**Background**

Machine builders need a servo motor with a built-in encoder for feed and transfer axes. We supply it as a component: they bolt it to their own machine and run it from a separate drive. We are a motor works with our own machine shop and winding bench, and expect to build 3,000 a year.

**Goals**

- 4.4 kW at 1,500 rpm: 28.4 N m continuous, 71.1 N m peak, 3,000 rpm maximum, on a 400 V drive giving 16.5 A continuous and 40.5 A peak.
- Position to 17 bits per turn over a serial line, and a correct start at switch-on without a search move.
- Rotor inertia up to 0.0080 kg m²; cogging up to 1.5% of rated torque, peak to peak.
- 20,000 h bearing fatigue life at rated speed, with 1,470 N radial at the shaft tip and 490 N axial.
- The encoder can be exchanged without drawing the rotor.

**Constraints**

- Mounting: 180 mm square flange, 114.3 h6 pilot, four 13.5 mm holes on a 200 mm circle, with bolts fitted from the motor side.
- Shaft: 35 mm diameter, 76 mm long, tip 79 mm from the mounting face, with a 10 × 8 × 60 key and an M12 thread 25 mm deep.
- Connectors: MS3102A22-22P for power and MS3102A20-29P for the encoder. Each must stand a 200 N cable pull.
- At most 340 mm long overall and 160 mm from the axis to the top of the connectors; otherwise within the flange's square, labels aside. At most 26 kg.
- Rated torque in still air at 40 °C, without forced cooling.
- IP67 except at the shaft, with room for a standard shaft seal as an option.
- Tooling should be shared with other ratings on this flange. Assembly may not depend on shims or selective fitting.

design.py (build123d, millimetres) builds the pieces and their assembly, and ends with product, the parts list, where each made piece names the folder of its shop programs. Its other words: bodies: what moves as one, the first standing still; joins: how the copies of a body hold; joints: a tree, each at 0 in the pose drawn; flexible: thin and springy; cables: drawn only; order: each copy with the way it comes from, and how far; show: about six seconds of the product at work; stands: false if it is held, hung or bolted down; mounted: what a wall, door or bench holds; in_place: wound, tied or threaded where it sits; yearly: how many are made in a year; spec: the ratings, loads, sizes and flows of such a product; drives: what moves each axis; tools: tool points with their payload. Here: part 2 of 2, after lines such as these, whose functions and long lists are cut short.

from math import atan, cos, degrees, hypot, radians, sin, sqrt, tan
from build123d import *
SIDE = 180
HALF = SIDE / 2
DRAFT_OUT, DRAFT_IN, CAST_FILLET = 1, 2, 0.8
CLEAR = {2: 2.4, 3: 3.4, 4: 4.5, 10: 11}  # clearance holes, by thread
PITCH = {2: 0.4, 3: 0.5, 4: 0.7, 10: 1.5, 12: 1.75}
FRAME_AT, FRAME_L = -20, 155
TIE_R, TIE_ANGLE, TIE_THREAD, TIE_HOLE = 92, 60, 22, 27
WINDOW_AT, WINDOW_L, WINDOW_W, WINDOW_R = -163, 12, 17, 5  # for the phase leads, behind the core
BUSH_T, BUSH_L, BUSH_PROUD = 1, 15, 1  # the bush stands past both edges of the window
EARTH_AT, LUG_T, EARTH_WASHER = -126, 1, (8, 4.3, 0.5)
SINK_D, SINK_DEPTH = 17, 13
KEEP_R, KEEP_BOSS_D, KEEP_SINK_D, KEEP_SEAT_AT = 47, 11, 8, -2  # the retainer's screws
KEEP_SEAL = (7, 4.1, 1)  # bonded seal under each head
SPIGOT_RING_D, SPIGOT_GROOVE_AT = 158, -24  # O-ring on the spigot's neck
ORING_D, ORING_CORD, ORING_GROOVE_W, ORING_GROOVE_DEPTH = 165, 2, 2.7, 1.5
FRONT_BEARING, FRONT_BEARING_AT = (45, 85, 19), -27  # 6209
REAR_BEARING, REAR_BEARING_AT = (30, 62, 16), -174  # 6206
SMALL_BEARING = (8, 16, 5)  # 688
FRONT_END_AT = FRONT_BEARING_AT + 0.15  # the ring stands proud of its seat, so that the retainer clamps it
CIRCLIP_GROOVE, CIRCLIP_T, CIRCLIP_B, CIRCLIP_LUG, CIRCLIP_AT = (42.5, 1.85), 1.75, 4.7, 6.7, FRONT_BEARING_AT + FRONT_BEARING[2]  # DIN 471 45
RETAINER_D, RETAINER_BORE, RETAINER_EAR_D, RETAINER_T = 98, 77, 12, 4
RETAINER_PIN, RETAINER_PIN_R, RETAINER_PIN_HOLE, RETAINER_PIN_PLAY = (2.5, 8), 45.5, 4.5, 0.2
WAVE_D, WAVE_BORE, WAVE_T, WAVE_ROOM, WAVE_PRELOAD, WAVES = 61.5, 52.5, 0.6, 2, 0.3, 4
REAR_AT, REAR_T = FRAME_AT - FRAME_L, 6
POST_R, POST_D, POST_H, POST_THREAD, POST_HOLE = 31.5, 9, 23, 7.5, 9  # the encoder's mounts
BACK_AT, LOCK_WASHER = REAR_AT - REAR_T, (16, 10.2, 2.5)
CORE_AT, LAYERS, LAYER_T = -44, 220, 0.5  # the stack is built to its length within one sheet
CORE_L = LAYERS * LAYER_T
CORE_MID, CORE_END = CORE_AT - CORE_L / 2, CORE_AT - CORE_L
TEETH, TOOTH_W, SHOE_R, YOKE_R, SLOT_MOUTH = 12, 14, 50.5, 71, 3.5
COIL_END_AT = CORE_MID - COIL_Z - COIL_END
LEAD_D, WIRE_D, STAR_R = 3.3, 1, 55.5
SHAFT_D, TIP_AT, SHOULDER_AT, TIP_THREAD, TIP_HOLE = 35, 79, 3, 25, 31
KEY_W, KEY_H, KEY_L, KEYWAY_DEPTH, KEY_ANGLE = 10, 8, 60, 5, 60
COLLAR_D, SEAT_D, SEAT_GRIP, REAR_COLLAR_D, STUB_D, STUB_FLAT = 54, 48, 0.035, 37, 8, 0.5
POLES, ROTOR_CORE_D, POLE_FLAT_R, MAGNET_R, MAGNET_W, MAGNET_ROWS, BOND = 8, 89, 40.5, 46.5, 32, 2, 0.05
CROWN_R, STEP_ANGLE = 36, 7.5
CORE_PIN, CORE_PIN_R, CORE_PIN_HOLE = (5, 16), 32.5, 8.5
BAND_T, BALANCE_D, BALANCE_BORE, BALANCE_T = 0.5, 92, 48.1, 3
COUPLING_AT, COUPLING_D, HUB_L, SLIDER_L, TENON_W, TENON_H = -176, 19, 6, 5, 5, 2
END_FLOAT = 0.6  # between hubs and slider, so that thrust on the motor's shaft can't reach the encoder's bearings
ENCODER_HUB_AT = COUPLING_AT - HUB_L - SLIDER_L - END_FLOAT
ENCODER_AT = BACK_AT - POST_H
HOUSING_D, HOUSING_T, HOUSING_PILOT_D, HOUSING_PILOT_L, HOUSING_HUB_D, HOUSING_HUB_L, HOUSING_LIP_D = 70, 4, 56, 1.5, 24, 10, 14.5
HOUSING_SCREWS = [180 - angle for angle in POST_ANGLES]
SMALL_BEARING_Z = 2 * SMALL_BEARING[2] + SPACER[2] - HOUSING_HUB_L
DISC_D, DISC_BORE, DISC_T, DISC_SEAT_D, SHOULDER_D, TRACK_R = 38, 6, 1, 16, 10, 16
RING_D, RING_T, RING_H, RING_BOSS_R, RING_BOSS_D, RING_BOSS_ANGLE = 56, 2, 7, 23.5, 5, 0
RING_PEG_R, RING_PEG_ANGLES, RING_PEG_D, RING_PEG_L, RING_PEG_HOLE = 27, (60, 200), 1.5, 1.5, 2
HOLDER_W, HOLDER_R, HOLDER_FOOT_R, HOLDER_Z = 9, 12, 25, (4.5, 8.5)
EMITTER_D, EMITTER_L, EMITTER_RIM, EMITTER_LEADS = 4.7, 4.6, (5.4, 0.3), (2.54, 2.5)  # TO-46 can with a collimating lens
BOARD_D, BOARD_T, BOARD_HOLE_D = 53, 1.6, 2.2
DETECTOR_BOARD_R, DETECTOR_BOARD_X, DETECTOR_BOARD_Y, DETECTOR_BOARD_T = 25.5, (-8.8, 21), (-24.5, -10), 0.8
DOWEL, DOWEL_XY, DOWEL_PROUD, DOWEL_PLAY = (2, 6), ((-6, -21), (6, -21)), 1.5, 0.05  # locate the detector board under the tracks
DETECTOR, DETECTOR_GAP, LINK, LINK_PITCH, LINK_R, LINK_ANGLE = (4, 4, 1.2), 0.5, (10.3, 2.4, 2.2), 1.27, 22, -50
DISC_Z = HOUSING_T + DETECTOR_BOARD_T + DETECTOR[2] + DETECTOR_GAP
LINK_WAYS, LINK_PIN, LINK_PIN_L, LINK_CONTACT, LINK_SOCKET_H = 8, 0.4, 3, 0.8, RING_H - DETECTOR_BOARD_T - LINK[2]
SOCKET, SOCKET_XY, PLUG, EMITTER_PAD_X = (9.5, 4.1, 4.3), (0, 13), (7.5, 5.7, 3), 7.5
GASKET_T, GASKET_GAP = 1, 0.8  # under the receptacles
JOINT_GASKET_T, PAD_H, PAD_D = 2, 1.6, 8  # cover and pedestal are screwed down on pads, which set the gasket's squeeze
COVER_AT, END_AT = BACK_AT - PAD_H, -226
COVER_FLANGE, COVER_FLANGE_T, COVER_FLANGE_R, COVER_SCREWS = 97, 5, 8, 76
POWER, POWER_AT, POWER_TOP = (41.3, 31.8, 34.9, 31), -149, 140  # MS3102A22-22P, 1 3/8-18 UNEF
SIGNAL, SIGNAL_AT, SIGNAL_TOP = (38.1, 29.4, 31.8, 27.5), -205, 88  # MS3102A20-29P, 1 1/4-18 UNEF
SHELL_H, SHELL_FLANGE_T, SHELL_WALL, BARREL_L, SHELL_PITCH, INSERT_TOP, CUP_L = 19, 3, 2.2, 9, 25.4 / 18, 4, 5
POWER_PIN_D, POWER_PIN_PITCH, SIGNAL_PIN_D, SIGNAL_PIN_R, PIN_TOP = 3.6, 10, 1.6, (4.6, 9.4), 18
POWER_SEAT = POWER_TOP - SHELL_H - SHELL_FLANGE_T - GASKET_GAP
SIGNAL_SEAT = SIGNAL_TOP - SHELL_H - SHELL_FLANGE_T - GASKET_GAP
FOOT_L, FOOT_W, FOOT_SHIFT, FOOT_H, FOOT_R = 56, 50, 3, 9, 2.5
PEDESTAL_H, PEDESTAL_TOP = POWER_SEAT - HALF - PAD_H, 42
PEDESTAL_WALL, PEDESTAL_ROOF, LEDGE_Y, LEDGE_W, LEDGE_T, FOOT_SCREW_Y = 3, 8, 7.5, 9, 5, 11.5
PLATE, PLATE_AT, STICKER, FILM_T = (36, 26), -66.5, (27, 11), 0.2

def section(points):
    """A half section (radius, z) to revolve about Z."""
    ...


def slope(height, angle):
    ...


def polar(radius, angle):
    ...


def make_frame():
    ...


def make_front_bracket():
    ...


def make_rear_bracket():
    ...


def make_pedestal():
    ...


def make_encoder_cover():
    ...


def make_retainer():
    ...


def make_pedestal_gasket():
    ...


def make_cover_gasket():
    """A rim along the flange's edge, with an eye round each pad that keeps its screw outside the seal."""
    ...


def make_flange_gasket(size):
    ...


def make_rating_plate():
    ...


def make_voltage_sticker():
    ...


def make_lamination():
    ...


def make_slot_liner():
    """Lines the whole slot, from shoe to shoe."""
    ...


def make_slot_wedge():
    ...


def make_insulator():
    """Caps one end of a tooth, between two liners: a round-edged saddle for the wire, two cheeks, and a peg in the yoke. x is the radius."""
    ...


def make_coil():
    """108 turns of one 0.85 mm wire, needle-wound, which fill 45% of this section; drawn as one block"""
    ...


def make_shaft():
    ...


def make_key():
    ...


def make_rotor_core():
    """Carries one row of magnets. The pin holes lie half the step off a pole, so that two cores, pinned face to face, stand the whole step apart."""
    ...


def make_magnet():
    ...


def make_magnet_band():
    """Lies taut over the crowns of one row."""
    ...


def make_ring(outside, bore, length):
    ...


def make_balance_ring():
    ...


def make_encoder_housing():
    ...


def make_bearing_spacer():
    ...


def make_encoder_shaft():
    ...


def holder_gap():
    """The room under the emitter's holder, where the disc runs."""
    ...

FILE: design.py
def make_dust_ring():
    """Closes the room between housing and main board, and holds the emitter over the track."""
    top, outer = RING_H + BOARD_T, RING_D / 2
    with BuildPart() as part:
        revolve(section([(outer - RING_T, 0), (outer, 0), (outer - slope(top, DRAFT_OUT), top), (BOARD_D / 2 + 0.25, top), (BOARD_D / 2 + 0.2, RING_H),
                         (outer - RING_T + slope(RING_H, DRAFT_OUT), RING_H)]), Axis.Z)
        with BuildSketch():
            with PolarLocations(RING_BOSS_R + 0.8, 3, RING_BOSS_ANGLE):
                SlotOverall(RING_BOSS_D + 1.6, RING_BOSS_D)
        extrude(amount=RING_H, taper=DRAFT_OUT)
        with BuildSketch(), Locations((0, -HOLDER_R)):
            RectangleRounded(HOLDER_W, outer - HOLDER_R - 0.6, 1, align=(Align.CENTER, Align.MAX))
        extrude(amount=HOLDER_Z[1], taper=DRAFT_OUT)
        add(holder_gap(), mode=Mode.SUBTRACT)
        with BuildSketch(), Locations(*[polar(RING_PEG_R, angle) for angle in RING_PEG_ANGLES]):
            Circle(RING_PEG_D / 2)
        extrude(amount=-RING_PEG_L, taper=3)
        with PolarLocations(RING_BOSS_R, 3, RING_BOSS_ANGLE):
            Hole(CLEAR[2] / 2)
        with Locations((0, -TRACK_R)):
            Hole(EMITTER_D / 2 + 0.05)
    return part.part


def make_main_board():
    with BuildPart() as part:
        with BuildSketch():
            Circle(BOARD_D / 2)
            with Locations((0, 0.2 - HOLDER_R)):
                RectangleRounded(HOLDER_W + 0.4, BOARD_D, 1, align=(Align.CENTER, Align.MAX), mode=Mode.SUBTRACT)
            with PolarLocations(RING_BOSS_R, 3, RING_BOSS_ANGLE):
                Circle(BOARD_HOLE_D / 2, mode=Mode.SUBTRACT)
        extrude(amount=BOARD_T)
    return part.part


def make_detector_board():
    with BuildPart() as part:
        with BuildSketch():
            Circle(DETECTOR_BOARD_R)
            with Locations((DETECTOR_BOARD_X[0], DETECTOR_BOARD_Y[0])):
                Rectangle(DETECTOR_BOARD_X[1] - DETECTOR_BOARD_X[0], DETECTOR_BOARD_Y[1] - DETECTOR_BOARD_Y[0], align=Align.MIN, mode=Mode.INTERSECT)
            with Locations(*DOWEL_XY):
                Circle((DOWEL[0] + DOWEL_PLAY) / 2, mode=Mode.SUBTRACT)
        extrude(amount=DETECTOR_BOARD_T)
    return part.part


# ---------------------------------------------------------------- bought parts
def make_cap_screw(d, length):
    """ISO 4762."""
    head, key = {4: (7, 3), 10: (16, 8)}[d]
    with BuildPart() as part:
        revolve(section([(0, -length), (d / 2 - 0.5, -length), (d / 2, 0.5 - length), (d / 2, 0), (head / 2, 0), (head / 2, 0.9 * d), (head / 2 - 0.09 * d, d), (0, d)]), Axis.Z)
        with BuildSketch(Plane.XY.offset(d)):
            RegularPolygon(key / 2, 6, major_radius=False)
        extrude(amount=-0.55 * d, mode=Mode.SUBTRACT)
    return part.part


def make_pan_screw(d, length):
    """ISO 7045."""
    head, height = {2: (4, 1.6), 3: (5.6, 2.4)}[d]
    with BuildPart() as part:
        revolve(section([(0, -length), (0.38 * d, -length), (d / 2, 0.12 * d - length), (d / 2, 0), (head / 2, 0), (head / 2, height), (0, height)]), Axis.Z)
        fillet(part.edges().group_by(Axis.Z)[-1], 0.55 * height)
        with BuildSketch(Plane.XY.offset(height)):
            Rectangle(0.5 * head, 0.12 * head)
            Rectangle(0.12 * head, 0.5 * head)
        extrude(amount=-0.6 * height, mode=Mode.SUBTRACT)
    return part.part


def make_set_screw(d=3, length=5):
    """ISO 4026."""
    with BuildPart() as part:
        revolve(section([(0, -length), (0.38 * d, -length), (d / 2, 0.12 * d - length), (d / 2, 0), (0, 0)]), Axis.Z)
        with BuildSketch():
            RegularPolygon(d / 4, 6, major_radius=False)
        extrude(amount=-1.5, mode=Mode.SUBTRACT)
    return part.part


def races(size):
    """Radius of the ball circle, radius of a ball, and the depth of each ring."""
    bore, outside, _ = size
    return (bore + outside) / 4, 0.15 * (outside - bore), 0.15 * (outside - bore)


def make_inner_ring(size):
    bore, _, width = size
    pitch, ball, depth = races(size)
    with BuildPart() as part:
        add(make_ring(bore + 2 * depth, bore, width))
        chamfer(part.edges().filter_by(GeomType.CIRCLE).sort_by(SortBy.RADIUS)[:2], 0.8)
        with Locations((0, 0, width / 2)):
            Torus(pitch, ball + 0.03, mode=Mode.SUBTRACT)
    return part.part


def make_outer_ring(size):
    """With both seals; the balls are drawn as the ring that they sweep"""
    bore, outside, width = size
    pitch, ball, depth = races(size)
    land, lip, seal = outside / 2 - depth, bore / 2 + depth + 0.1, width / 20
    with BuildPart() as part:
        revolve(section([(land, 0), (outside / 2 - 0.8, 0), (outside / 2, 0.8), (outside / 2, width - 0.8), (outside / 2 - 0.8, width), (land, width), (land, width - seal), (lip, width - seal),
                         (lip, width - 2 * seal), (land, width - 2 * seal), (land, 2 * seal), (lip, 2 * seal), (lip, seal), (land, seal)]), Axis.Z)
        with Locations((0, 0, width / 2)):
            Torus(pitch, ball)
    return part.part


def make_small_inner_ring():
    return make_ring(10.6, SMALL_BEARING[0], SMALL_BEARING[2])


def make_small_outer_ring():
    with BuildPart() as part:
        add(make_ring(SMALL_BEARING[1], 10.9, SMALL_BEARING[2]))
        chamfer(part.edges().filter_by(GeomType.CIRCLE).sort_by(SortBy.RADIUS)[-2:], 0.3)
    return part.part


def make_wave_washer():
    """Stands 4.3 high when free and presses with 170 N in its room; drawn only a little into its seats"""
    rise, steps = (WAVE_ROOM + WAVE_PRELOAD - WAVE_T) / 2, 8
    with BuildPart() as part:
        for half in range(2 * WAVES):
            for k in range(half * steps, (half + 1) * steps + 1):
                turn = 180 * k / (steps * WAVES)
                with BuildSketch(Plane.XZ.rotated((0, 0, turn))), Locations(((WAVE_D + WAVE_BORE) / 4, rise * cos(radians(WAVES * turn)))):
                    Rectangle((WAVE_D - WAVE_BORE) / 2, WAVE_T)
            loft()
    return part.part


def make_circlip():
    """DIN 471."""
    bore = CIRCLIP_GROOVE[0] / 2
    with BuildPart() as part:
        with BuildSketch():
            with Locations((-CIRCLIP_B / 4, 0)):
                Circle(bore + 0.75 * CIRCLIP_B)
            with Locations((bore + CIRCLIP_LUG, 0)):
                RectangleRounded(2 * CIRCLIP_LUG, 16, 2, align=(Align.MAX, Align.CENTER))
            Circle(bore, mode=Mode.SUBTRACT)
            Rectangle(2 * bore, 4, align=(Align.MIN, Align.CENTER), mode=Mode.SUBTRACT)
            with Locations((bore + CIRCLIP_LUG / 2, 0)), GridLocations(0, 10, 1, 2):
                Circle(1.25, mode=Mode.SUBTRACT)
        extrude(amount=CIRCLIP_T)
    return part.part


def make_spring_pin(d, length):
    """ISO 8752, as it sits in its hole."""
    with BuildPart() as part:
        add(make_ring(d + 0.04, 0.6 * d, length))
        chamfer(part.edges().filter_by(GeomType.CIRCLE).sort_by(SortBy.RADIUS)[-2:], 0.1 * d)
        Box(d, 0.1 * d, length, align=(Align.MIN, Align.CENTER, Align.MIN), mode=Mode.SUBTRACT)
    return part.part


def make_dowel(d, length):
    """ISO 2338 m6."""
    with BuildPart() as part:
        Cylinder(d / 2, length, align=(Align.CENTER, Align.CENTER, Align.MIN))
        chamfer(part.edges().filter_by(GeomType.CIRCLE), 0.1 * d)
    return part.part


def make_lead_bush():
    """A length of soft tube that takes the window's shape and keeps the leads off its edges."""
    with BuildPart() as part:
        with BuildSketch():
            RectangleRounded(WINDOW_L, WINDOW_W, WINDOW_R)
            RectangleRounded(WINDOW_L - 2 * BUSH_T, WINDOW_W - 2 * BUSH_T, WINDOW_R - BUSH_T, mode=Mode.SUBTRACT)
        extrude(amount=-BUSH_L)
    return part.part


def make_o_ring(bore):
    with BuildPart() as part:
        Torus((bore + ORING_CORD) / 2, ORING_CORD / 2)
    return part.part


def make_coupling_hub():
    with BuildPart() as part:
        Cylinder(COUPLING_D / 2, HUB_L + TENON_H, align=(Align.CENTER, Align.CENTER, Align.MIN))
        with Locations((0, 0, HUB_L)), GridLocations(0, COUPLING_D + TENON_W, 1, 2):
            Box(COUPLING_D, COUPLING_D, TENON_H, align=(Align.CENTER, Align.CENTER, Align.MIN), mode=Mode.SUBTRACT)
        Hole(STUB_D / 2)
        with BuildSketch(Plane.YZ), Locations((0, HUB_L / 2)):
            Circle(1.5)
        extrude(amount=COUPLING_D, mode=Mode.SUBTRACT)
    return part.part


def make_coupling_slider():
    with BuildPart() as part:
        Cylinder(COUPLING_D / 2, SLIDER_L, align=(Align.CENTER, Align.CENTER, Align.MIN))
        Box(COUPLING_D, TENON_W - 0.02, 2 * TENON_H, mode=Mode.SUBTRACT)
        with Locations((0, 0, SLIDER_L)):
            Box(TENON_W - 0.02, COUPLING_D, 2 * TENON_H, mode=Mode.SUBTRACT)
    return part.part


def make_emitter():
    with BuildPart() as part:
        Cylinder(EMITTER_D / 2, EMITTER_L, align=(Align.CENTER, Align.CENTER, Align.MIN))
        fillet(part.edges().sort_by(Axis.Z)[-1], 1.2)
        Cylinder(EMITTER_RIM[0] / 2, EMITTER_RIM[1], align=(Align.CENTER, Align.CENTER, Align.MAX))
        with Locations((0, 0, -EMITTER_RIM[1])), GridLocations(EMITTER_LEADS[0], 0, 2, 1):
            Cylinder(0.22, EMITTER_LEADS[1], align=(Align.CENTER, Align.CENTER, Align.MAX))
    return part.part


def make_block(length, width, height):
    with BuildPart() as part:
        Box(length, width, height, align=(Align.CENTER, Align.CENTER, Align.MIN))
    return part.part


def make_link_body(height, hole):
    with BuildPart() as part:
        add(make_block(*LINK[:2], height))
        with GridLocations(LINK_PITCH, 0, LINK_WAYS, 1):
            Box(hole, hole, 2 * height, mode=Mode.SUBTRACT)
    return part.part


def make_link_contact():
    """Its springs are drawn as a sleeve that grips the pin, without the tail that passes through the board"""
    with BuildPart() as part:
        add(make_block(LINK_CONTACT, LINK_CONTACT, LINK_SOCKET_H))
        Box(LINK_PIN - 0.02, LINK_PIN - 0.02, 2 * LINK_PIN_L + 0.4, mode=Mode.SUBTRACT)
    return part.part


def make_harness_plug(play=0.0):
    with BuildPart() as part:
        Box(PLUG[0] - play, PLUG[1], PLUG[2] - play, align=(Align.CENTER, Align.MIN, Align.CENTER))
        with Locations((PLUG[0] / 4, 0, PLUG[2] / 2)):  # the key
            Box(1 - play, PLUG[1], 0.6 - play, align=(Align.CENTER, Align.MIN, Align.CENTER))
    return part.part


def make_harness_socket():
    with BuildPart() as part:
        add(make_block(*SOCKET))
        with Locations((0, -1, SOCKET[2] / 2)):
            add(make_harness_plug(0.02), mode=Mode.SUBTRACT)
    return part.part


def make_receptacle_shell(size):
    """The coupling thread is drawn as rings"""
    side, pitch, thread, barrel = size
    top, bore = SHELL_FLANGE_T + SHELL_H, thread / 2 - SHELL_WALL
    rings = [p for k in range(11) for z in [top - 2 - k * SHELL_PITCH] for p in ((thread / 2, z), (thread / 2, z - 0.2), (thread / 2 - 0.75, z - 0.1 - SHELL_PITCH / 2))]
    with BuildPart() as part:
        with BuildSketch():
            RectangleRounded(side, side, 4)
            with GridLocations(pitch, pitch, 2, 2):
                Circle(1.6, mode=Mode.SUBTRACT)
        extrude(amount=SHELL_FLANGE_T)
        revolve(section([(0, top), (thread / 2 - 0.9, top), *rings, (thread / 2 - 0.75, 0), (barrel / 2, 0), (barrel / 2, -BARREL_L), (0, -BARREL_L)]), Axis.Z)
        revolve(section([(0, top), (bore, top), (bore, INSERT_TOP), (barrel / 2 - 1.5, INSERT_TOP), (barrel / 2 - 1.5, -BARREL_L), (0, -BARREL_L)]), Axis.Z, mode=Mode.SUBTRACT)
        with Locations((bore, 0, INSERT_TOP)):  # the key
            Box(2, 2.4, top - INSERT_TOP - 2, align=(Align.CENTER, Align.CENTER, Align.MIN))
    return part.part


# The pins are lettered clockwise from the key; the 17 are drawn as two even rings
POWER_PINS = [(i * POWER_PIN_PITCH / 2, j * POWER_PIN_PITCH / 2) for i, j in ((1, -1), (-1, -1), (-1, 1), (1, 1))]  # A, B, C, D
SIGNAL_PINS = [polar(SIGNAL_PIN_R[1], -15 - 30 * k) for k in range(12)] + [polar(SIGNAL_PIN_R[0], -72 * k) for k in range(5)]
SIGNAL_LETTERS = "ABCDEFGHJKLMNPRST"


def make_receptacle_insert(size, pins, d):
    with BuildPart() as part:
        with BuildSketch(Plane.XY.offset(-BARREL_L)):
            Circle(size[3] / 2 - 1.5)
            with Locations(*pins):
                Circle(d / 2, mode=Mode.SUBTRACT)
        extrude(amount=BARREL_L + INSERT_TOP)
    return part.part


def make_receptacle_pin(d):
    with BuildPart() as part:
        with Locations((0, 0, PIN_TOP)):
            Cylinder(d / 2, PIN_TOP + BARREL_L + CUP_L, align=(Align.CENTER, Align.CENTER, Align.MAX))
        fillet(part.edges().sort_by(Axis.Z)[-1], 0.4 * d)
    return part.part


def make_earth_lug():
    with BuildPart() as part:
        with BuildSketch():
            Circle(4)
            Rectangle(10, 4, align=(Align.MAX, Align.CENTER))
            Circle(2.15, mode=Mode.SUBTRACT)
        extrude(amount=LUG_T)
        with BuildSketch(Plane.YZ.offset(-5)), Locations((0, 2.6)):
            Circle(2.4)
            Circle(1.7, mode=Mode.SUBTRACT)
        extrude(amount=-5)
    return part.part


# ---------------------------------------------------------------- places
def fore(station, turn=0):
    """On the axis, z toward the load, y up."""
    return Pos(station, 0, HALF) * Plane.YZ.location * Rot(0, 0, turn)


def aft(station, turn=0):
    """On the axis, z toward the rear, y up."""
    return fore(station) * Rot(0, 180, 0) * Rot(0, 0, turn)


def around(radius, count, start=0):
    return [Pos(*polar(radius, start + 360 * k / count)) for k in range(count)]


def square(pitch):
    return [Pos(i * pitch / 2, j * pitch / 2) for i in (1, -1) for j in (1, -1)]


ROWS = (fore(CORE_MID, KEY_ANGLE - STEP_ANGLE / 2), fore(CORE_MID, KEY_ANGLE + STEP_ANGLE / 2) * Rot(180, 0, 0))
MAGNET_BEDS = [row * Rot(0, 0, 360 * k / POLES) for row in ROWS for k in range(POLES)]
ENCODER = aft(ENCODER_AT)
RING_SEAT = ENCODER * Pos(0, 0, HOUSING_T)
BOARD_TOP = RING_SEAT * Pos(0, 0, RING_H + BOARD_T)
ENCODER_TURN = 90 - KEY_ANGLE
FOOT = Pos(POWER_AT, 0, SIDE + PAD_H)
POWER_FLANGE = Pos(POWER_AT, 0, HALF + POWER_SEAT + GASKET_GAP)
SIGNAL_FLANGE = Pos(SIGNAL_AT, 0, HALF + SIGNAL_SEAT + GASKET_GAP)
SQUEEZED, ON_PADS = Pos(0, 0, -(GASKET_T + GASKET_GAP) / 2), Pos(0, 0, -(JOINT_GASKET_T + PAD_H) / 2)
MOTOR_HUB = fore(COUPLING_AT, KEY_ANGLE) * Rot(180, 0, 0)
ENCODER_HUB = aft(ENCODER_HUB_AT - HUB_L, ENCODER_TURN + 180) * Rot(180, 0, 0)
SET_SCREW = Pos(STUB_D / 2 - STUB_FLAT + 5, 0, HUB_L / 2) * Rot(0, 90, 0)
SIDE_FOOT = FOOT_W / 2 - slope(FOOT_H, DRAFT_IN)
SIDE_LEAN = degrees(atan((SIDE_FOOT - PEDESTAL_TOP / 2) / (PEDESTAL_H - FOOT_H)))

if __name__ == "__main__":
    lamination, insulator, coil, magnet = make_lamination(), make_insulator(), make_coil(), make_magnet()
    liner, wedge, rotor_core, band = make_slot_liner(), make_slot_wedge(), make_rotor_core(), make_magnet_band()
    core_pin, retainer_pin, dowel, bonded_seal = make_spring_pin(*CORE_PIN), make_spring_pin(*RETAINER_PIN), make_dowel(*DOWEL), make_ring(*KEEP_SEAL)
    balance_ring, hub, set_screw = make_balance_ring(), make_coupling_hub(), make_set_screw()
    small_inner, small_outer, lock_washer = make_small_inner_ring(), make_small_outer_ring(), make_ring(*LOCK_WASHER)
    tie_screw, retainer_screw, cover_screw, pedestal_screw = make_cap_screw(10, 25), make_cap_screw(4, 30), make_cap_screw(4, 12), make_cap_screw(4, 16)
    flange_screw, encoder_screw, board_screw = make_pan_screw(3, 8), make_pan_screw(3, 10), make_pan_screw(2, 12)
    power_pin, signal_pin = make_receptacle_pin(POWER_PIN_D), make_receptacle_pin(SIGNAL_PIN_D)
    teeth = [fore(CORE_MID, 360 * k / TEETH) for k in range(TEETH)]
    slots = [tooth * Rot(0, 0, 180 / TEETH) for tooth in teeth]
    small_seats = [ENCODER * Pos(0, 0, z) for z in (SMALL_BEARING_Z - SMALL_BEARING[2], -HOUSING_HUB_L)]
    link = RING_SEAT * Pos(*polar(LINK_R, LINK_ANGLE), DETECTOR_BOARD_T) * Rot(0, 0, LINK_ANGLE + 90)
    ways = [link * Pos(LINK_PITCH * (k - (LINK_WAYS - 1) / 2), 0) for k in range(LINK_WAYS)]
    link_pin, link_contact = make_block(LINK_PIN, LINK_PIN, LINK[2] + LINK_PIN_L), make_link_contact()
    assembly = Compound(children=[
        fore(FRAME_AT) * make_frame(),  # Frame-1
        fore(0) * make_front_bracket(),  # Front bracket-1
        fore(REAR_AT) * make_rear_bracket(),  # Rear bracket-1
        *[fore(-SINK_DEPTH) * spot * tie_screw for spot in around(TIE_R, 4, TIE_ANGLE)],  # Bracket screw
        *[fore(BACK_AT - LOCK_WASHER[2]) * spot * Rot(180, 0, 0) * tie_screw for spot in around(TIE_R, 4, TIE_ANGLE)],  # Bracket screw
        *[fore(BACK_AT - LOCK_WASHER[2]) * spot * lock_washer for spot in around(TIE_R, 4, TIE_ANGLE)],  # Lock washer
        fore(SPIGOT_GROOVE_AT) * make_o_ring(SPIGOT_RING_D),  # Front O-ring-1
        fore(REAR_AT - ORING_GROOVE_DEPTH / 2) * make_o_ring(ORING_D),  # Rear O-ring-1
        *[fore(CORE_END + LAYER_T * k) * lamination for k in range(LAYERS)],  # Lamination
        Pos(WINDOW_AT, 0, SIDE + BUSH_PROUD) * make_lead_bush(),  # Lead bush-1
        *[slot * liner for slot in slots],  # Slot liner
        *[tooth * Rot(flip, 0, 0) * Pos(0, 0, CORE_L / 2) * insulator for flip in (0, 180) for tooth in teeth],  # Insulator
        *[tooth * coil for tooth in teeth],  # Coil
        *[slot * wedge for slot in slots],  # Slot wedge
        fore(0, KEY_ANGLE) * make_shaft(),  # Shaft-1
        fore(TIP_AT, KEY_ANGLE) * Pos(SHAFT_D / 2 - KEYWAY_DEPTH, 0, 0) * make_key(),  # Key-1
        *[row * rotor_core for row in ROWS],  # Rotor core
        *[fore(CORE_MID - CORE_PIN[1] / 2, KEY_ANGLE) * spot * core_pin for spot in around(CORE_PIN_R, 2)],  # Core pin
        *[bed * magnet for bed in MAGNET_BEDS],  # Magnet
        *[row * band for row in ROWS],  # Magnet band
        *[fore(station) * balance_ring for station in (CORE_AT, CORE_END - BALANCE_T)],  # Balance ring
        fore(FRONT_BEARING_AT) * make_inner_ring(FRONT_BEARING),  # Front bearing inner ring-1
        fore(FRONT_BEARING_AT) * make_outer_ring(FRONT_BEARING),  # Front bearing outer ring-1
        fore(CIRCLIP_AT, KEY_ANGLE) * make_circlip(),  # Circlip-1
        fore(REAR_BEARING_AT) * make_inner_ring(REAR_BEARING),  # Rear bearing inner ring-1
        fore(REAR_BEARING_AT) * make_outer_ring(REAR_BEARING),  # Rear bearing outer ring-1
        fore(FRONT_BEARING_AT - RETAINER_T) * make_retainer(),  # Bearing retainer-1
        *[fore(FRONT_END_AT + RETAINER_PIN_HOLE - RETAINER_PIN[1]) * spot * retainer_pin for spot in around(RETAINER_PIN_R, 2)],  # Retainer pin
        *[fore(KEEP_SEAT_AT) * spot * bonded_seal for spot in around(KEEP_R, 4, 45)],  # Sealing washer
        *[fore(KEEP_SEAT_AT + KEEP_SEAL[2]) * spot * retainer_screw for spot in around(KEEP_R, 4, 45)],  # Retainer screw
        fore(REAR_BEARING_AT - WAVE_ROOM / 2) * make_wave_washer(),  # Wave washer-1
        *[place * hub for place in (MOTOR_HUB, ENCODER_HUB)],  # Coupling hub
        *[place * SET_SCREW * set_screw for place in (MOTOR_HUB, ENCODER_HUB)],  # Set screw
        MOTOR_HUB * Pos(0, 0, HUB_L + END_FLOAT / 2) * make_coupling_slider(),  # Coupling slider-1
        ENCODER * make_encoder_housing(),  # Encoder housing-1
        aft(ENCODER_AT, ENCODER_TURN + 180) * make_encoder_shaft(),  # Encoder shaft-1
        *[seat * small_inner for seat in small_seats],  # Encoder bearing inner ring
        *[seat * small_outer for seat in small_seats],  # Encoder bearing outer ring
        small_seats[1] * Pos(0, 0, SMALL_BEARING[2]) * make_bearing_spacer(),  # Bearing spacer-1
        *[RING_SEAT * Pos(x, y, DOWEL_PROUD - DOWEL[1]) * dowel for x, y in DOWEL_XY],  # Detector dowel
        ENCODER * Pos(0, 0, DISC_Z) * make_ring(DISC_D, DISC_BORE, DISC_T),  # Code disc-1
        RING_SEAT * make_detector_board(),  # Detector board-1
        RING_SEAT * Pos(0, -TRACK_R, DETECTOR_BOARD_T) * make_block(*DETECTOR),  # Photodetector-1
        link * make_link_body(LINK[2], LINK_PIN),  # Link header-1
        *[way * link_pin for way in ways],  # Link pin
        link * Pos(0, 0, LINK[2]) * make_link_body(LINK_SOCKET_H, LINK_CONTACT),  # Link socket-1
        *[way * Pos(0, 0, LINK[2]) * link_contact for way in ways],  # Link contact
        RING_SEAT * make_dust_ring(),  # Dust ring-1
        RING_SEAT * Pos(0, -TRACK_R, HOLDER_Z[1]) * Rot(180, 0, 0) * make_emitter(),  # Emitter-1
        RING_SEAT * Pos(0, 0, RING_H) * make_main_board(),  # Main board-1
        *[BOARD_TOP * spot * board_screw for spot in around(RING_BOSS_R, 3, RING_BOSS_ANGLE)],  # Board screw
        BOARD_TOP * Pos(*SOCKET_XY) * make_harness_socket(),  # Harness socket-1
        BOARD_TOP * Pos(*SOCKET_XY) * Pos(0, -1, SOCKET[2] / 2) * make_harness_plug(),  # Harness plug-1
        *[RING_SEAT * Pos(*polar(POST_R, angle)) * encoder_screw for angle in HOUSING_SCREWS],  # Encoder screw
        aft(COVER_AT) * ON_PADS * make_cover_gasket(),  # Cover gasket-1
        aft(COVER_AT) * make_encoder_cover(),  # Encoder cover-1
        *[aft(COVER_AT - COVER_FLANGE_T) * spot * cover_screw for spot in square(COVER_SCREWS)],  # Cover screw
        SIGNAL_FLANGE * SQUEEZED * make_flange_gasket(SIGNAL),  # Encoder receptacle gasket-1
        SIGNAL_FLANGE * make_receptacle_shell(SIGNAL),  # Encoder receptacle-1
        SIGNAL_FLANGE * make_receptacle_insert(SIGNAL, SIGNAL_PINS, SIGNAL_PIN_D),  # Encoder insert-1
        *[SIGNAL_FLANGE * Pos(*spot) * signal_pin for spot in SIGNAL_PINS],  # Encoder pin
        Pos(EARTH_AT, 0, SIDE) * make_earth_lug(),  # Earth lug-1
        Pos(EARTH_AT, 0, SIDE + LUG_T) * make_ring(*EARTH_WASHER),  # Earth washer-1
        Pos(EARTH_AT, 0, SIDE + LUG_T + EARTH_WASHER[2]) * make_cap_screw(4, 8),  # Earth screw-1
        FOOT * Pos(FOOT_SHIFT, 0) * ON_PADS * make_pedestal_gasket(),  # Pedestal gasket-1
        FOOT * make_pedestal(),  # Pedestal-1
        *[FOOT * Pos(FOOT_SHIFT, y, LEDGE_T) * pedestal_screw for y in (FOOT_SCREW_Y, -FOOT_SCREW_Y)],  # Pedestal screw
        POWER_FLANGE * SQUEEZED * make_flange_gasket(POWER),  # Power receptacle gasket-1
        POWER_FLANGE * make_receptacle_shell(POWER),  # Power receptacle-1
        POWER_FLANGE * make_receptacle_insert(POWER, POWER_PINS, POWER_PIN_D),  # Power insert-1
        *[POWER_FLANGE * Pos(*spot) * power_pin for spot in POWER_PINS],  # Power pin
        *[flange * spot * Pos(0, 0, SHELL_FLANGE_T) * flange_screw for flange, size in ((POWER_FLANGE, POWER), (SIGNAL_FLANGE, SIGNAL)) for spot in square(size[1])],  # Receptacle screw
        Pos(PLATE_AT, 0, SIDE) * make_rating_plate(),  # Rating plate-1
        FOOT * Pos(FOOT_SHIFT - 1, (SIDE_FOOT + PEDESTAL_TOP / 2) / 2, (FOOT_H + PEDESTAL_H) / 2) * Rot(SIDE_LEAN - 90, 0, 0) * make_voltage_sticker(),  # Voltage sticker-1
    ])


# ---------------------------------------------------------------- wiring
def copies(name, first, last):
    return [f"{name}-{k}" for k in range(first, last + 1)]


def at(place, *point):
    return list((place * Pos(*point)).position)


def cable(d, finish, *stops):
    return {"d": d, "finish": finish, "through": [["housing", [round(v, 2) for v in point], [round(v, 3) for v in Vector(*way).normalized()]] for point, way in stops]}


def on_stator(station, radius, angle, sense, outward=0.0, forward=0.0):
    """A stop of a lead that runs round the axis."""
    (c, s) = polar(1, angle)
    return (station, radius * c, HALF + radius * s), (forward, outward * c - sense * s, outward * s + sense * c)


ON_COIL, OVER_COIL, DOWN, UP = COIL_END_AT - LEAD_D / 2, COIL_END_AT - 6, (0, 0, -1), (0, 0, 1)
# U, V, W, in the order that turns the shaft anticlockwise as seen from the load: colour, radius, first coil, sense, lane in the bush
PHASES = (("red rubber", 61, 90, 1, 0), ("white rubber", 64.5, 120, 1, -1), ("black rubber", 68, 60, -1, 1))


def phase_lead(pin, finish, radius, first, sense, lane):
    """From a pin's solder cup, slantwise through the bush and down onto the first coil, to whose cheek it is laced."""
    y, room, top = lane * (LEAD_D + 0.2), WINDOW_L / 2 - BUSH_T - LEAD_D / 2 - 0.2, SIDE + BUSH_PROUD
    end = on_stator(ON_COIL, radius, first - 4 * sense, sense) if lane else on_stator(ON_COIL, radius, first, 0, -1)
    return cable(LEAD_D, finish, (at(POWER_FLANGE, *pin, -BARREL_L - CUP_L), DOWN), ((WINDOW_AT + room - 1, y, top), (-0.7, 0, -1)),
                 ((WINDOW_AT - room, y, top - BUSH_L), (-0.25, 0, -1)), end)

def bus(finish, radius, first, sense, _):
    """Joins the starts of a phase's four coils, a quarter of a turn apart."""
    starts = [first + 90 * sense * k for k in range(3)]
    return [cable(LEAD_D, finish, *[on_stator(station, radius, start + sense * turn, sense) for station, turn in ((ON_COIL, 4), (OVER_COIL, 25), (OVER_COIL, 45), (OVER_COIL, 65), (ON_COIL, 86))])
            for start in starts]


def star_ring():
    """Joins the ends of all twelve coils."""
    return cable(LEAD_D, "yellow rubber", *[on_stator(ON_COIL, STAR_R, 360 * k / TEETH, 1) for k in range(TEETH)])


def harness_wire(way, letter, finish):
    start = at(BOARD_TOP, SOCKET_XY[0] + 1.25 * way, SOCKET_XY[1] + PLUG[1] - 1, SOCKET[2] / 2)
    return cable(WIRE_D, finish, (start, UP), (at(SIGNAL_FLANGE, *SIGNAL_PINS[SIGNAL_LETTERS.index(letter)], -BARREL_L - CUP_L), UP))


def emitter_wire(way, finish):
    top, start, end = HOLDER_Z[1] + EMITTER_RIM[1] + EMITTER_LEADS[1], way * EMITTER_LEADS[0] / 2, way * EMITTER_PAD_X
    return cable(0.6, finish, (at(RING_SEAT, start, -TRACK_R, top), (-1, 0, 0)), (at(RING_SEAT, (start + end) / 2, -TRACK_R, top + 2.7), (0, -way, 0)),
                 (at(RING_SEAT, end, -TRACK_R, top), (1, 0, 0)), (at(BOARD_TOP, end, -TRACK_R, 0), (1, 0, 0)))


def outward(place):
    return [round(v, 4) for v in place.x_axis.direction]


def put(names, way, travel):
    return {"put": names if isinstance(names, list) else [names], "from": list(way), "travel": travel}


FRONT, REAR = (1, 0, 0), (-1, 0, 0)
KEY_WAY = (0, *polar(1, KEY_ANGLE))
BLACK, OLIVE = "#2c2d2e paint", "#55533a paint"
LAMINATIONS, MAGNETS, CORES = copies("Lamination", 1, LAYERS), copies("Magnet", 1, POLES * MAGNET_ROWS), copies("Rotor core", 1, MAGNET_ROWS)
POWER_UNIT = "receptacle MS3102A22-22P, 4 pins, 500 V 46 A"
SIGNAL_UNIT = "receptacle MS3102A20-29P, 17 pins, 13 A"
HEADER_UNIT, SOCKET_UNIT = (f"board-to-board {half} 1.27 mm, {LINK_WAYS} ways, 1 A" for half in ("header", "socket"))
LINK_PINS, LINK_CONTACTS = copies("Link pin", 1, LINK_WAYS), copies("Link contact", 1, LINK_WAYS)


def thread(size, start, end):
    return {"male": False, "d": size, "pitch": PITCH[size], "from": list(start), "to": list(end)}


product = {
    "name": "AC servo motor 4.4 kW with encoder",
    "yearly": 3000,
    "pieces": {
        "Frame": {"folder": "frame", "material": "aluminium 6063-T6", "finish": BLACK},
        "Front bracket": {"folder": "front_bracket", "material": "aluminium A380", "finish": BLACK, "inside": "aluminium"},  # the mounting face and pilot are masked and stay bright
        "Rear bracket": {"folder": "rear_bracket", "material": "aluminium A380", "finish": BLACK},
        "Pedestal": {"folder": "pedestal", "material": "aluminium A380", "finish": BLACK},
        "Encoder cover": {"folder": "encoder_cover", "material": "aluminium A380", "finish": BLACK},
        "Bearing retainer": {"folder": "bearing_retainer", "material": "mild steel S235", "finish": "zinc steel"},
        "Lamination": {"folder": "lamination", "material": "electrical steel M400-50A", "finish": "steel"},
        "Slot liner": {"folder": "slot_liner", "material": "PET", "finish": "white plastic", "flexible": True},
        "Slot wedge": {"folder": "slot_wedge", "material": "PPS-GF40", "finish": "#e6dfc8 plastic"},
        "Insulator": {"folder": "insulator", "material": "PPS-GF40", "finish": "#e6dfc8 plastic"},
        "Shaft": {"folder": "shaft", "material": "steel C45", "finish": "steel"},
        "Rotor core": {"folder": "rotor_core", "material": "mild steel S235", "finish": "steel"},
        "Balance ring": {"folder": "balance_ring", "material": "stainless steel 304", "finish": "stainless steel"},
        "Encoder housing": {"folder": "encoder_housing", "material": "aluminium 6061-T6", "finish": "aluminium"},
        "Encoder shaft": {"folder": "encoder_shaft", "material": "stainless steel 303", "finish": "stainless steel"},
        "Bearing spacer": {"folder": "bearing_spacer", "material": "stainless steel 303", "finish": "stainless steel"},
        "Dust ring": {"folder": "dust_ring", "material": "PBT-GF30", "finish": "black plastic"},
        "Main board": {"folder": "main_board", "material": "FR4"},
        "Detector board": {"folder": "detector_board", "material": "FR4"},
        "Pedestal gasket": {"folder": "pedestal_gasket", "material": "rubber NBR", "finish": "black rubber"},
        "Cover gasket": {"folder": "cover_gasket", "material": "rubber NBR", "finish": "black rubber"},
        "Power receptacle gasket": {"folder": "power_gasket", "material": "rubber NBR", "finish": "black rubber"},
        "Encoder receptacle gasket": {"folder": "signal_gasket", "material": "rubber NBR", "finish": "black rubber"},
        "Rating plate": {"folder": "rating_plate", "material": "PET", "finish": "white plastic"},
        "Voltage sticker": {"folder": "voltage_sticker", "material": "PET", "finish": "#4aa3ec plastic"},
        "Coil": {"bought": "enamelled copper winding wire 0.85 mm, grade 2, class H, 31 m", "material": "copper", "finish": "copper", "grams": 162},
        "Magnet": {"bought": "NdFeB loaf magnet N38SH 55 x 32 x 6, crown R36, nickel plated", "material": "steel", "finish": "nickel", "grams": 62},
        "Magnet band": {"bought": "glass fibre and epoxy banding tape 0.25 x 20", "material": "glass fibre", "finish": "#c9c48a plastic", "grams": 15},
        "Key": {"bought": "parallel key DIN 6885 B 10 x 8 x 60", "material": "steel C45", "finish": "steel", "grams": 38},
        "Front bearing inner ring": {"bought": "ball bearing 6209-2RS C3, 45 x 85 x 19, urea grease for 150 C", "material": "bearing steel 100Cr6", "finish": "steel", "grams": 125},
        "Front bearing outer ring": {"bought": "ball bearing 6209-2RS C3, 45 x 85 x 19, urea grease for 150 C", "material": "bearing steel 100Cr6", "finish": "steel", "grams": 295},
        "Rear bearing inner ring": {"bought": "ball bearing 6206-2RS C3, 30 x 62 x 16, urea grease for 150 C", "material": "bearing steel 100Cr6", "finish": "steel", "grams": 58},
        "Rear bearing outer ring": {"bought": "ball bearing 6206-2RS C3, 30 x 62 x 16, urea grease for 150 C", "material": "bearing steel 100Cr6", "finish": "steel", "grams": 142},
        "Encoder bearing inner ring": {"bought": "BEARING 688"},
        "Encoder bearing outer ring": {"bought": "BEARING 688"},
        "Wave washer": {"bought": "bearing preload wave spring for 62 mm, 4 waves, 170 N at 2 mm", "material": "spring steel", "finish": "blackened steel", "grams": 3.8, "flexible": True},
        "Circlip": {"bought": "circlip DIN 471 45 x 1.75", "material": "spring steel", "finish": "blackened steel", "grams": 7.5, "flexible": True},
        "Core pin": {"bought": "spring pin ISO 8752 5 x 16", "material": "spring steel", "finish": "blackened steel", "grams": 1.5},
        "Retainer pin": {"bought": "spring pin ISO 8752 2.5 x 8", "material": "spring steel", "finish": "blackened steel", "grams": 0.2},
        "Detector dowel": {"bought": "ISO2338 2x6"},
        "Sealing washer": {"bought": "bonded sealing washer M4, 7 x 1, steel with an NBR lip", "material": "steel", "finish": "zinc steel", "grams": 0.15},
        "Lead bush": {"bought": "silicone tube 16 x 1, cut to 15", "material": "silicone", "finish": "white rubber", "grams": 0.8},
        "Front O-ring": {"bought": "ORING 158x2", "material": "rubber NBR", "finish": "black rubber"},
        "Rear O-ring": {"bought": "ORING 165x2", "material": "rubber NBR", "finish": "black rubber"},
        "Coupling hub": {"bought": "Oldham coupling hub 19 mm, bore 8", "material": "aluminium 7075-T6", "finish": "aluminium", "grams": 4,
                         "threads": [thread(3, (STUB_D / 2, 0, HUB_L / 2), (COUPLING_D / 2, 0, HUB_L / 2))]},
        "Coupling slider": {"bought": "Oldham torque disc 19 mm, PEEK, to 150 C, free of backlash", "material": "PEEK", "finish": "#c8b896 plastic", "grams": 1.5},
        "Code disc": {"bought": "glass code disc 38 x 6 x 1, 512 lines, index, and U, V, W tracks for 8 poles", "material": "glass", "finish": "clear", "grams": 2.8},
        "Emitter": {"bought": "collimated point-source encoder LED, 850 nm, 4 mm beam within 2 degrees, TO-46, 50 mA", "material": "steel", "finish": "nickel", "grams": 0.3},
        "Photodetector": {"bought": "encoder phased photodiode array with amplifiers for sine, cosine, index, U, V and W, 3.3 V 10 mA, 4 x 4", "material": "glass", "finish": "#30304a plastic", "grams": 0.1},  # silicon under a glass lid
        "Link header": {"bought": HEADER_UNIT, "material": "PA6-GF30", "finish": "black plastic", "grams": 0.06},
        "Link pin": {"bought": HEADER_UNIT, "material": "brass C360", "finish": "gold", "grams": 0.007},
        "Link socket": {"bought": SOCKET_UNIT, "material": "PA6-GF30", "finish": "black plastic", "grams": 0.09},
        "Link contact": {"bought": SOCKET_UNIT, "material": "brass C360", "finish": "gold", "grams": 0.018},
        "Harness socket": {"bought": "keyed side-entry socket JST SM05B-GHS-TB, 5 ways, 1 A", "material": "PA6-GF30", "finish": "white plastic", "grams": 0.3},
        "Harness plug": {"bought": "keyed crimp plug JST GHR-05V-S, 5 ways, 1 A", "material": "PA6-GF30", "finish": "white plastic", "grams": 0.2},
        "Power receptacle": {"bought": POWER_UNIT, "material": "aluminium 6061-T6", "finish": OLIVE, "grams": 24},
        "Power insert": {"bought": POWER_UNIT, "material": "bakelite", "finish": "black plastic", "grams": 12},
        "Power pin": {"bought": POWER_UNIT, "material": "brass C360", "finish": "silver", "grams": 2.7},
        "Encoder receptacle": {"bought": SIGNAL_UNIT, "material": "aluminium 6061-T6", "finish": OLIVE, "grams": 21},
        "Encoder insert": {"bought": SIGNAL_UNIT, "material": "bakelite", "finish": "black plastic", "grams": 9},
        "Encoder pin": {"bought": SIGNAL_UNIT, "material": "brass C360", "finish": "silver", "grams": 0.5},
        "Earth lug": {"bought": "ring terminal M4 for 3.5 mm2", "material": "copper", "finish": "tin", "grams": 1},
        "Earth washer": {"bought": "serrated lock washer DIN 6798 A 4.3, drawn flat", "material": "spring steel", "finish": "zinc steel", "grams": 0.15},
        # Every screw that has no lock washer goes in with thread locker.
        "Bracket screw": {"bought": "ISO4762 M10x25", "finish": "blackened steel"},
        "Lock washer": {"bought": "lock washer DIN 7980 M10, drawn flat", "material": "spring steel", "finish": "blackened steel", "grams": 2.3},
        "Retainer screw": {"bought": "ISO4762 M4x30", "finish": "blackened steel"},
        "Cover screw": {"bought": "ISO4762 M4x12", "finish": "blackened steel"},
        "Pedestal screw": {"bought": "ISO4762 M4x16", "finish": "zinc steel"},
        "Earth screw": {"bought": "ISO4762 M4x8", "finish": "zinc steel"},
        "Receptacle screw": {"bought": "ISO7045 M3x8", "finish": "brass"},
        "Encoder screw": {"bought": "ISO7045 M3x10", "finish": "zinc steel"},
        "Board screw": {"bought": "ISO7045 M2x12", "finish": "zinc steel"},
        "Set screw": {"bought": "ISO4026 M3x5", "finish": "blackened steel"},
    },
    "bodies": {
        "housing": ["Frame-1"],
        "rotor": ["Shaft-1", "Key-1", *CORES, *copies("Core pin", 1, 2), *MAGNETS, *copies("Magnet band", 1, MAGNET_ROWS), *copies("Balance ring", 1, 2),
                  "Front bearing inner ring-1", "Circlip-1", "Rear bearing inner ring-1",
                  *copies("Coupling hub", 1, 2), *copies("Set screw", 1, 2), "Coupling slider-1", "Encoder shaft-1", *copies("Encoder bearing inner ring", 1, 2), "Code disc-1"],
    },
    "joins": [
        *[[a, b, "glue"] for a, b in zip(LAMINATIONS, LAMINATIONS[1:])],  # bonding varnish
        *[[layer, "Frame-1", "press"] for layer in LAMINATIONS],  # the frame is shrunk on
        *[[bracket, "Frame-1", "press"] for bracket in ("Front bracket-1", "Rear bracket-1")],  # a transition fit that only centres; four screws hold each
        ["Lead bush-1", "Frame-1", "glue"],
        *[[f"Insulator-{k + TEETH * half}", other, "glue"] for k in range(1, TEETH + 1) for half in (0, 1) for other in (f"Coil-{k}", LAMINATIONS[half - 1])],  # impregnating varnish
        *[[f"Slot liner-{k}", other, "glue"] for k in range(1, TEETH + 1) for other in (f"Coil-{k}", f"Slot wedge-{k}")],
        *[[core, other, "press"] for core in CORES for other in ("Shaft-1", *copies("Core pin", 1, 2))],
        *[[pin, "Front bracket-1", "press"] for pin in copies("Retainer pin", 1, 2)],
        *[[dowel, "Encoder housing-1", "press"] for dowel in copies("Detector dowel", 1, 2)],
        *[[piece, "Shaft-1", "press"] for piece in ("Front bearing inner ring-1", "Rear bearing inner ring-1", "Key-1")],
        *[[ring, other, "glue"] for ring, core in zip(copies("Balance ring", 1, 2), CORES) for other in ("Shaft-1", core)],
        *[[magnet, f"{other}-{k // POLES + 1}", "glue"] for k, magnet in enumerate(MAGNETS) for other in ("Rotor core", "Magnet band")],
        *[[hub, "Coupling slider-1", "press"] for hub in copies("Coupling hub", 1, 2)],  # snug on the tenons, but free to slide along them
        *[[ring, "Encoder shaft-1", "glue"] for ring in copies("Encoder bearing inner ring", 1, 2)],
        *[[ring, "Encoder housing-1", "glue"] for ring in (*copies("Encoder bearing outer ring", 1, 2), "Bearing spacer-1")],
        ["Code disc-1", "Encoder shaft-1", "glue"],
        ["Detector board-1", "Encoder housing-1", "glue"],
        ["Photodetector-1", "Detector board-1", "solder"],
        *[join for pin, contact in zip(LINK_PINS, LINK_CONTACTS)
          for join in ([pin, "Detector board-1", "solder"], [pin, "Link header-1", "press"], [pin, contact, "press"], [contact, "Link socket-1", "press"], [contact, "Main board-1", "solder"])],
        ["Harness socket-1", "Main board-1", "solder"],
        ["Harness plug-1", "Harness socket-1", "press"],  # the plug's own latch holds it
        ["Emitter-1", "Dust ring-1", "glue"],
        *[[f"{kind} insert-1", other, "glue"] for kind, pins in (("Power", POWER_PINS), ("Encoder", SIGNAL_PINS))  # bonded by the receptacles' maker
          for other in (f"{kind} receptacle-1", *copies(f"{kind} pin", 1, len(pins)))],
        ["Pedestal gasket-1", "Frame-1", "glue"],  # self-adhesive
        ["Rating plate-1", "Frame-1", "glue"],
        ["Voltage sticker-1", "Pedestal-1", "glue"],
    ],
    "joints": [{"name": "shaft", "type": "hinge", "on": "housing", "moves": "rotor", "at": [0, 0, HALF], "axis": [1, 0, 0]}],
    # Four coils of 108 turns in parallel give 1.9 N m/A with warm magnets: 28.4 N m within 16.5 A, 71.1 N m within 40.5 A; 3000 rpm at most
    "drives": [{"joint": "shaft", "by": ["Coil-1", "Magnet-1"], "rated": 28.4, "peak": 71.1, "speed": 18000, "brake": False}],
    "tools": [{"on": "Shaft-1", "at": [TIP_AT, 0, HALF], "payload_kg": 150}],  # the rated radial load, 1470 N
    # Rails, all from the drive in its cabinet, which also holds the stop circuit and the overload model:
    #   motor    3 x 400 V, 16.5 A rated, 40.5 A peak: power pins A, B, C, three leads of 3.5 mm2, a bus to the four coils of each phase, star ring
    #   earth    power pin D, lead of 3.5 mm2, lug and screw of its own on the frame
    #   encoder  5 V, 0.1 A on pins H and G, RS-485 on C and D, frame ground on J: five wires, keyed plug, main board
    #   main board to emitter: two wires, regulated, to 22 mA; main board to detector board: eight-way link. No brake, fan or thermal sensor.
    # The encoder's angle to phase U is measured on the finished motor and stored on the main board. With it, U, V and W give the poles' place at switch-on.
    # The encoder's harness is made and tested on its receptacle, and is plugged in as the cover goes on. The power leads are soldered to their cups above the pedestal.
    # The harness and the power leads are 40 mm longer than drawn
    "cables": [
        *[phase_lead(pin, *phase) for pin, phase in zip(POWER_PINS, PHASES)],
        *[link for phase in PHASES for link in bus(*phase)],
        star_ring(),
        cable(LEAD_D, "green rubber", (at(POWER_FLANGE, *POWER_PINS[3], -BARREL_L - CUP_L), DOWN), ((EARTH_AT - 7, 0, SIDE + 2.6), (1, -0.2, 0))),
        *[harness_wire(*wire) for wire in ((-2, "J", "green rubber"), (-1, "H", "red rubber"), (0, "G", "black rubber"), (1, "D", "white rubber"), (2, "C", "blue rubber"))],
        emitter_wire(1, "red rubber"), emitter_wire(-1, "black rubber"),
    ],
    "order": [
        {"group": "stator", "steps": [
            {"put": LAMINATIONS[:1]},
            *[put(layer, FRONT, 5) for layer in LAMINATIONS[1:]],
            put(copies("Slot liner", 1, TEETH), FRONT, 120),
            put(copies("Insulator", 1, TEETH), FRONT, 10),
            put(copies("Insulator", TEETH + 1, 2 * TEETH), REAR, 10),
            {"put": copies("Coil", 1, TEETH), "in_place": "wound"},
            put(copies("Slot wedge", 1, TEETH), FRONT, 135)]},
        {"group": "front end", "steps": [
            {"put": ["Front bracket-1"]},
            put(copies("Retainer pin", 1, 2), REAR, 20),
            put(["Front bearing inner ring-1", "Front bearing outer ring-1"], REAR, 35),
            put("Bearing retainer-1", REAR, 15),
            put(copies("Sealing washer", 1, 4), FRONT, 10),
            put(copies("Retainer screw", 1, 4), FRONT, 40),
            put("Front O-ring-1", REAR, 20)]},
        {"group": "cores", "steps": [{"put": CORES[:1]}, put(copies("Core pin", 1, 2), REAR, 15), put(CORES[1], REAR, 15)]},
        {"group": "rotor", "steps": [
            {"put": ["Shaft-1"]},
            put("Balance ring-1", REAR, 145),
            put("@cores", REAR, 145),
            *[put(magnet, outward(bed), 10) for magnet, bed in zip(MAGNETS, MAGNET_BEDS)],
            put("Balance ring-2", REAR, 35),
            *[{"put": [band], "in_place": "wound"} for band in copies("Magnet band", 1, MAGNET_ROWS)],
            put(["Rear bearing inner ring-1", "Rear bearing outer ring-1"], REAR, 30),
            put("@front end", FRONT, 120),
            put("Circlip-1", FRONT, 95)]},
        {"group": "rear end", "steps": [{"put": ["Rear bracket-1"]}, put("Rear O-ring-1", FRONT, 20), put("Wave washer-1", FRONT, 25)]},
        {"group": "detector", "steps": [{"put": ["Detector board-1"]}, put("Photodetector-1", REAR, 10), put(["Link header-1", *LINK_PINS], REAR, 10)]},
        {"group": "electronics", "steps": [{"put": ["Main board-1"]}, put(["Link socket-1", *LINK_CONTACTS], FRONT, 10), put("Harness socket-1", REAR, 10)]},
        {"group": "encoder", "steps": [
            {"put": ["Encoder housing-1"]},
            put(copies("Detector dowel", 1, 2), REAR, 10),
            put(["Encoder bearing inner ring-1", "Encoder bearing outer ring-1"], FRONT, 18),
            put("Bearing spacer-1", FRONT, 12),
            put("Encoder shaft-1", REAR, 25),
            put(["Encoder bearing inner ring-2", "Encoder bearing outer ring-2"], FRONT, 15),
            put("Coupling hub-2", FRONT, 12),
            put("Set screw-2", outward(ENCODER_HUB), 10),
            put("@detector", REAR, 15),
            put("Code disc-1", REAR, 10),
            put("Dust ring-1", REAR, 15),
            put("Emitter-1", REAR, 10),
            put("@electronics", REAR, 20),
            put(copies("Board screw", 1, 3), REAR, 15)]},
        {"group": "cover", "steps": [
            {"put": ["Encoder cover-1"]},
            put("Encoder receptacle gasket-1", UP, 10),
            put(["Encoder receptacle-1", "Encoder insert-1", *copies("Encoder pin", 1, 17)], UP, 30),
            put(copies("Receptacle screw", 5, 8), UP, 30)]},
        {"put": ["Frame-1"]},
        put("@stator", FRONT, 160),
        put("Lead bush-1", UP, 20),
        put("@rotor", FRONT, 175),  # between centres in both ends of the shaft, which take the magnets' pull until the bracket is screwed down
        put(copies("Bracket screw", 1, 4), FRONT, 40),
        put("Coupling hub-1", REAR, 12),
        put("Set screw-1", KEY_WAY, 10),
        put("@rear end", REAR, 35),
        put(copies("Lock washer", 1, 4), REAR, 10),
        put(copies("Bracket screw", 5, 8), REAR, 30),
        put("Earth lug-1", UP, 15),
        put("Earth washer-1", UP, 15),
        put("Earth screw-1", UP, 15),
        put("Pedestal gasket-1", UP, 15),
        put("Pedestal-1", UP, 30),
        put(copies("Pedestal screw", 1, 2), UP, 40),
        put("Power receptacle gasket-1", UP, 10),
        put(["Power receptacle-1", "Power insert-1", *copies("Power pin", 1, 4)], UP, 30),
        put(copies("Receptacle screw", 1, 4), UP, 30),
        put("Coupling slider-1", REAR, 25),
        put("@encoder", REAR, 30),
        put(copies("Encoder screw", 1, 3), REAR, 25),
        put("Cover gasket-1", REAR, 45),
        put("Harness plug-1", UP, 15),
        put("@cover", REAR, 50),
        put(copies("Cover screw", 1, 4), REAR, 50),
        put("Key-1", KEY_WAY, 15),
        put("Rating plate-1", UP, 10),
        put("Voltage sticker-1", (0, *polar(1, SIDE_LEAN)), 10),
    ],
    "show": [
        {"move": {"shaft": 90}, "seconds": 0.8},
        {"move": {"shaft": -90}, "seconds": 1},
        {"move": {"shaft": 990}, "seconds": 2.6, "steady": True},
        {"move": {"shaft": 720}, "seconds": 1.4},
    ],
    "stands": False,
    "mounted": ["Front bracket-1"],
    "spec": {
        "size": [305, 180, 230], "grams": 23000, "volts": 400, "watts": 4400, "ip": 67,  # except at the shaft, which has no oil seal
        "mates": [["Front bracket-1", "PCD 200"], ["Shaft-1", "M12"]],
        "loads": [{"on": "Shaft-1", "newtons": 1470, "way": [0, 0, -1], "at": [TIP_AT, 0, HALF]}, {"on": "Shaft-1", "newtons": 490, "way": [-1, 0, 0], "at": [TIP_AT, 0, HALF]},
                  {"joint": "shaft", "newton_metres": 71.1}],
    },
}
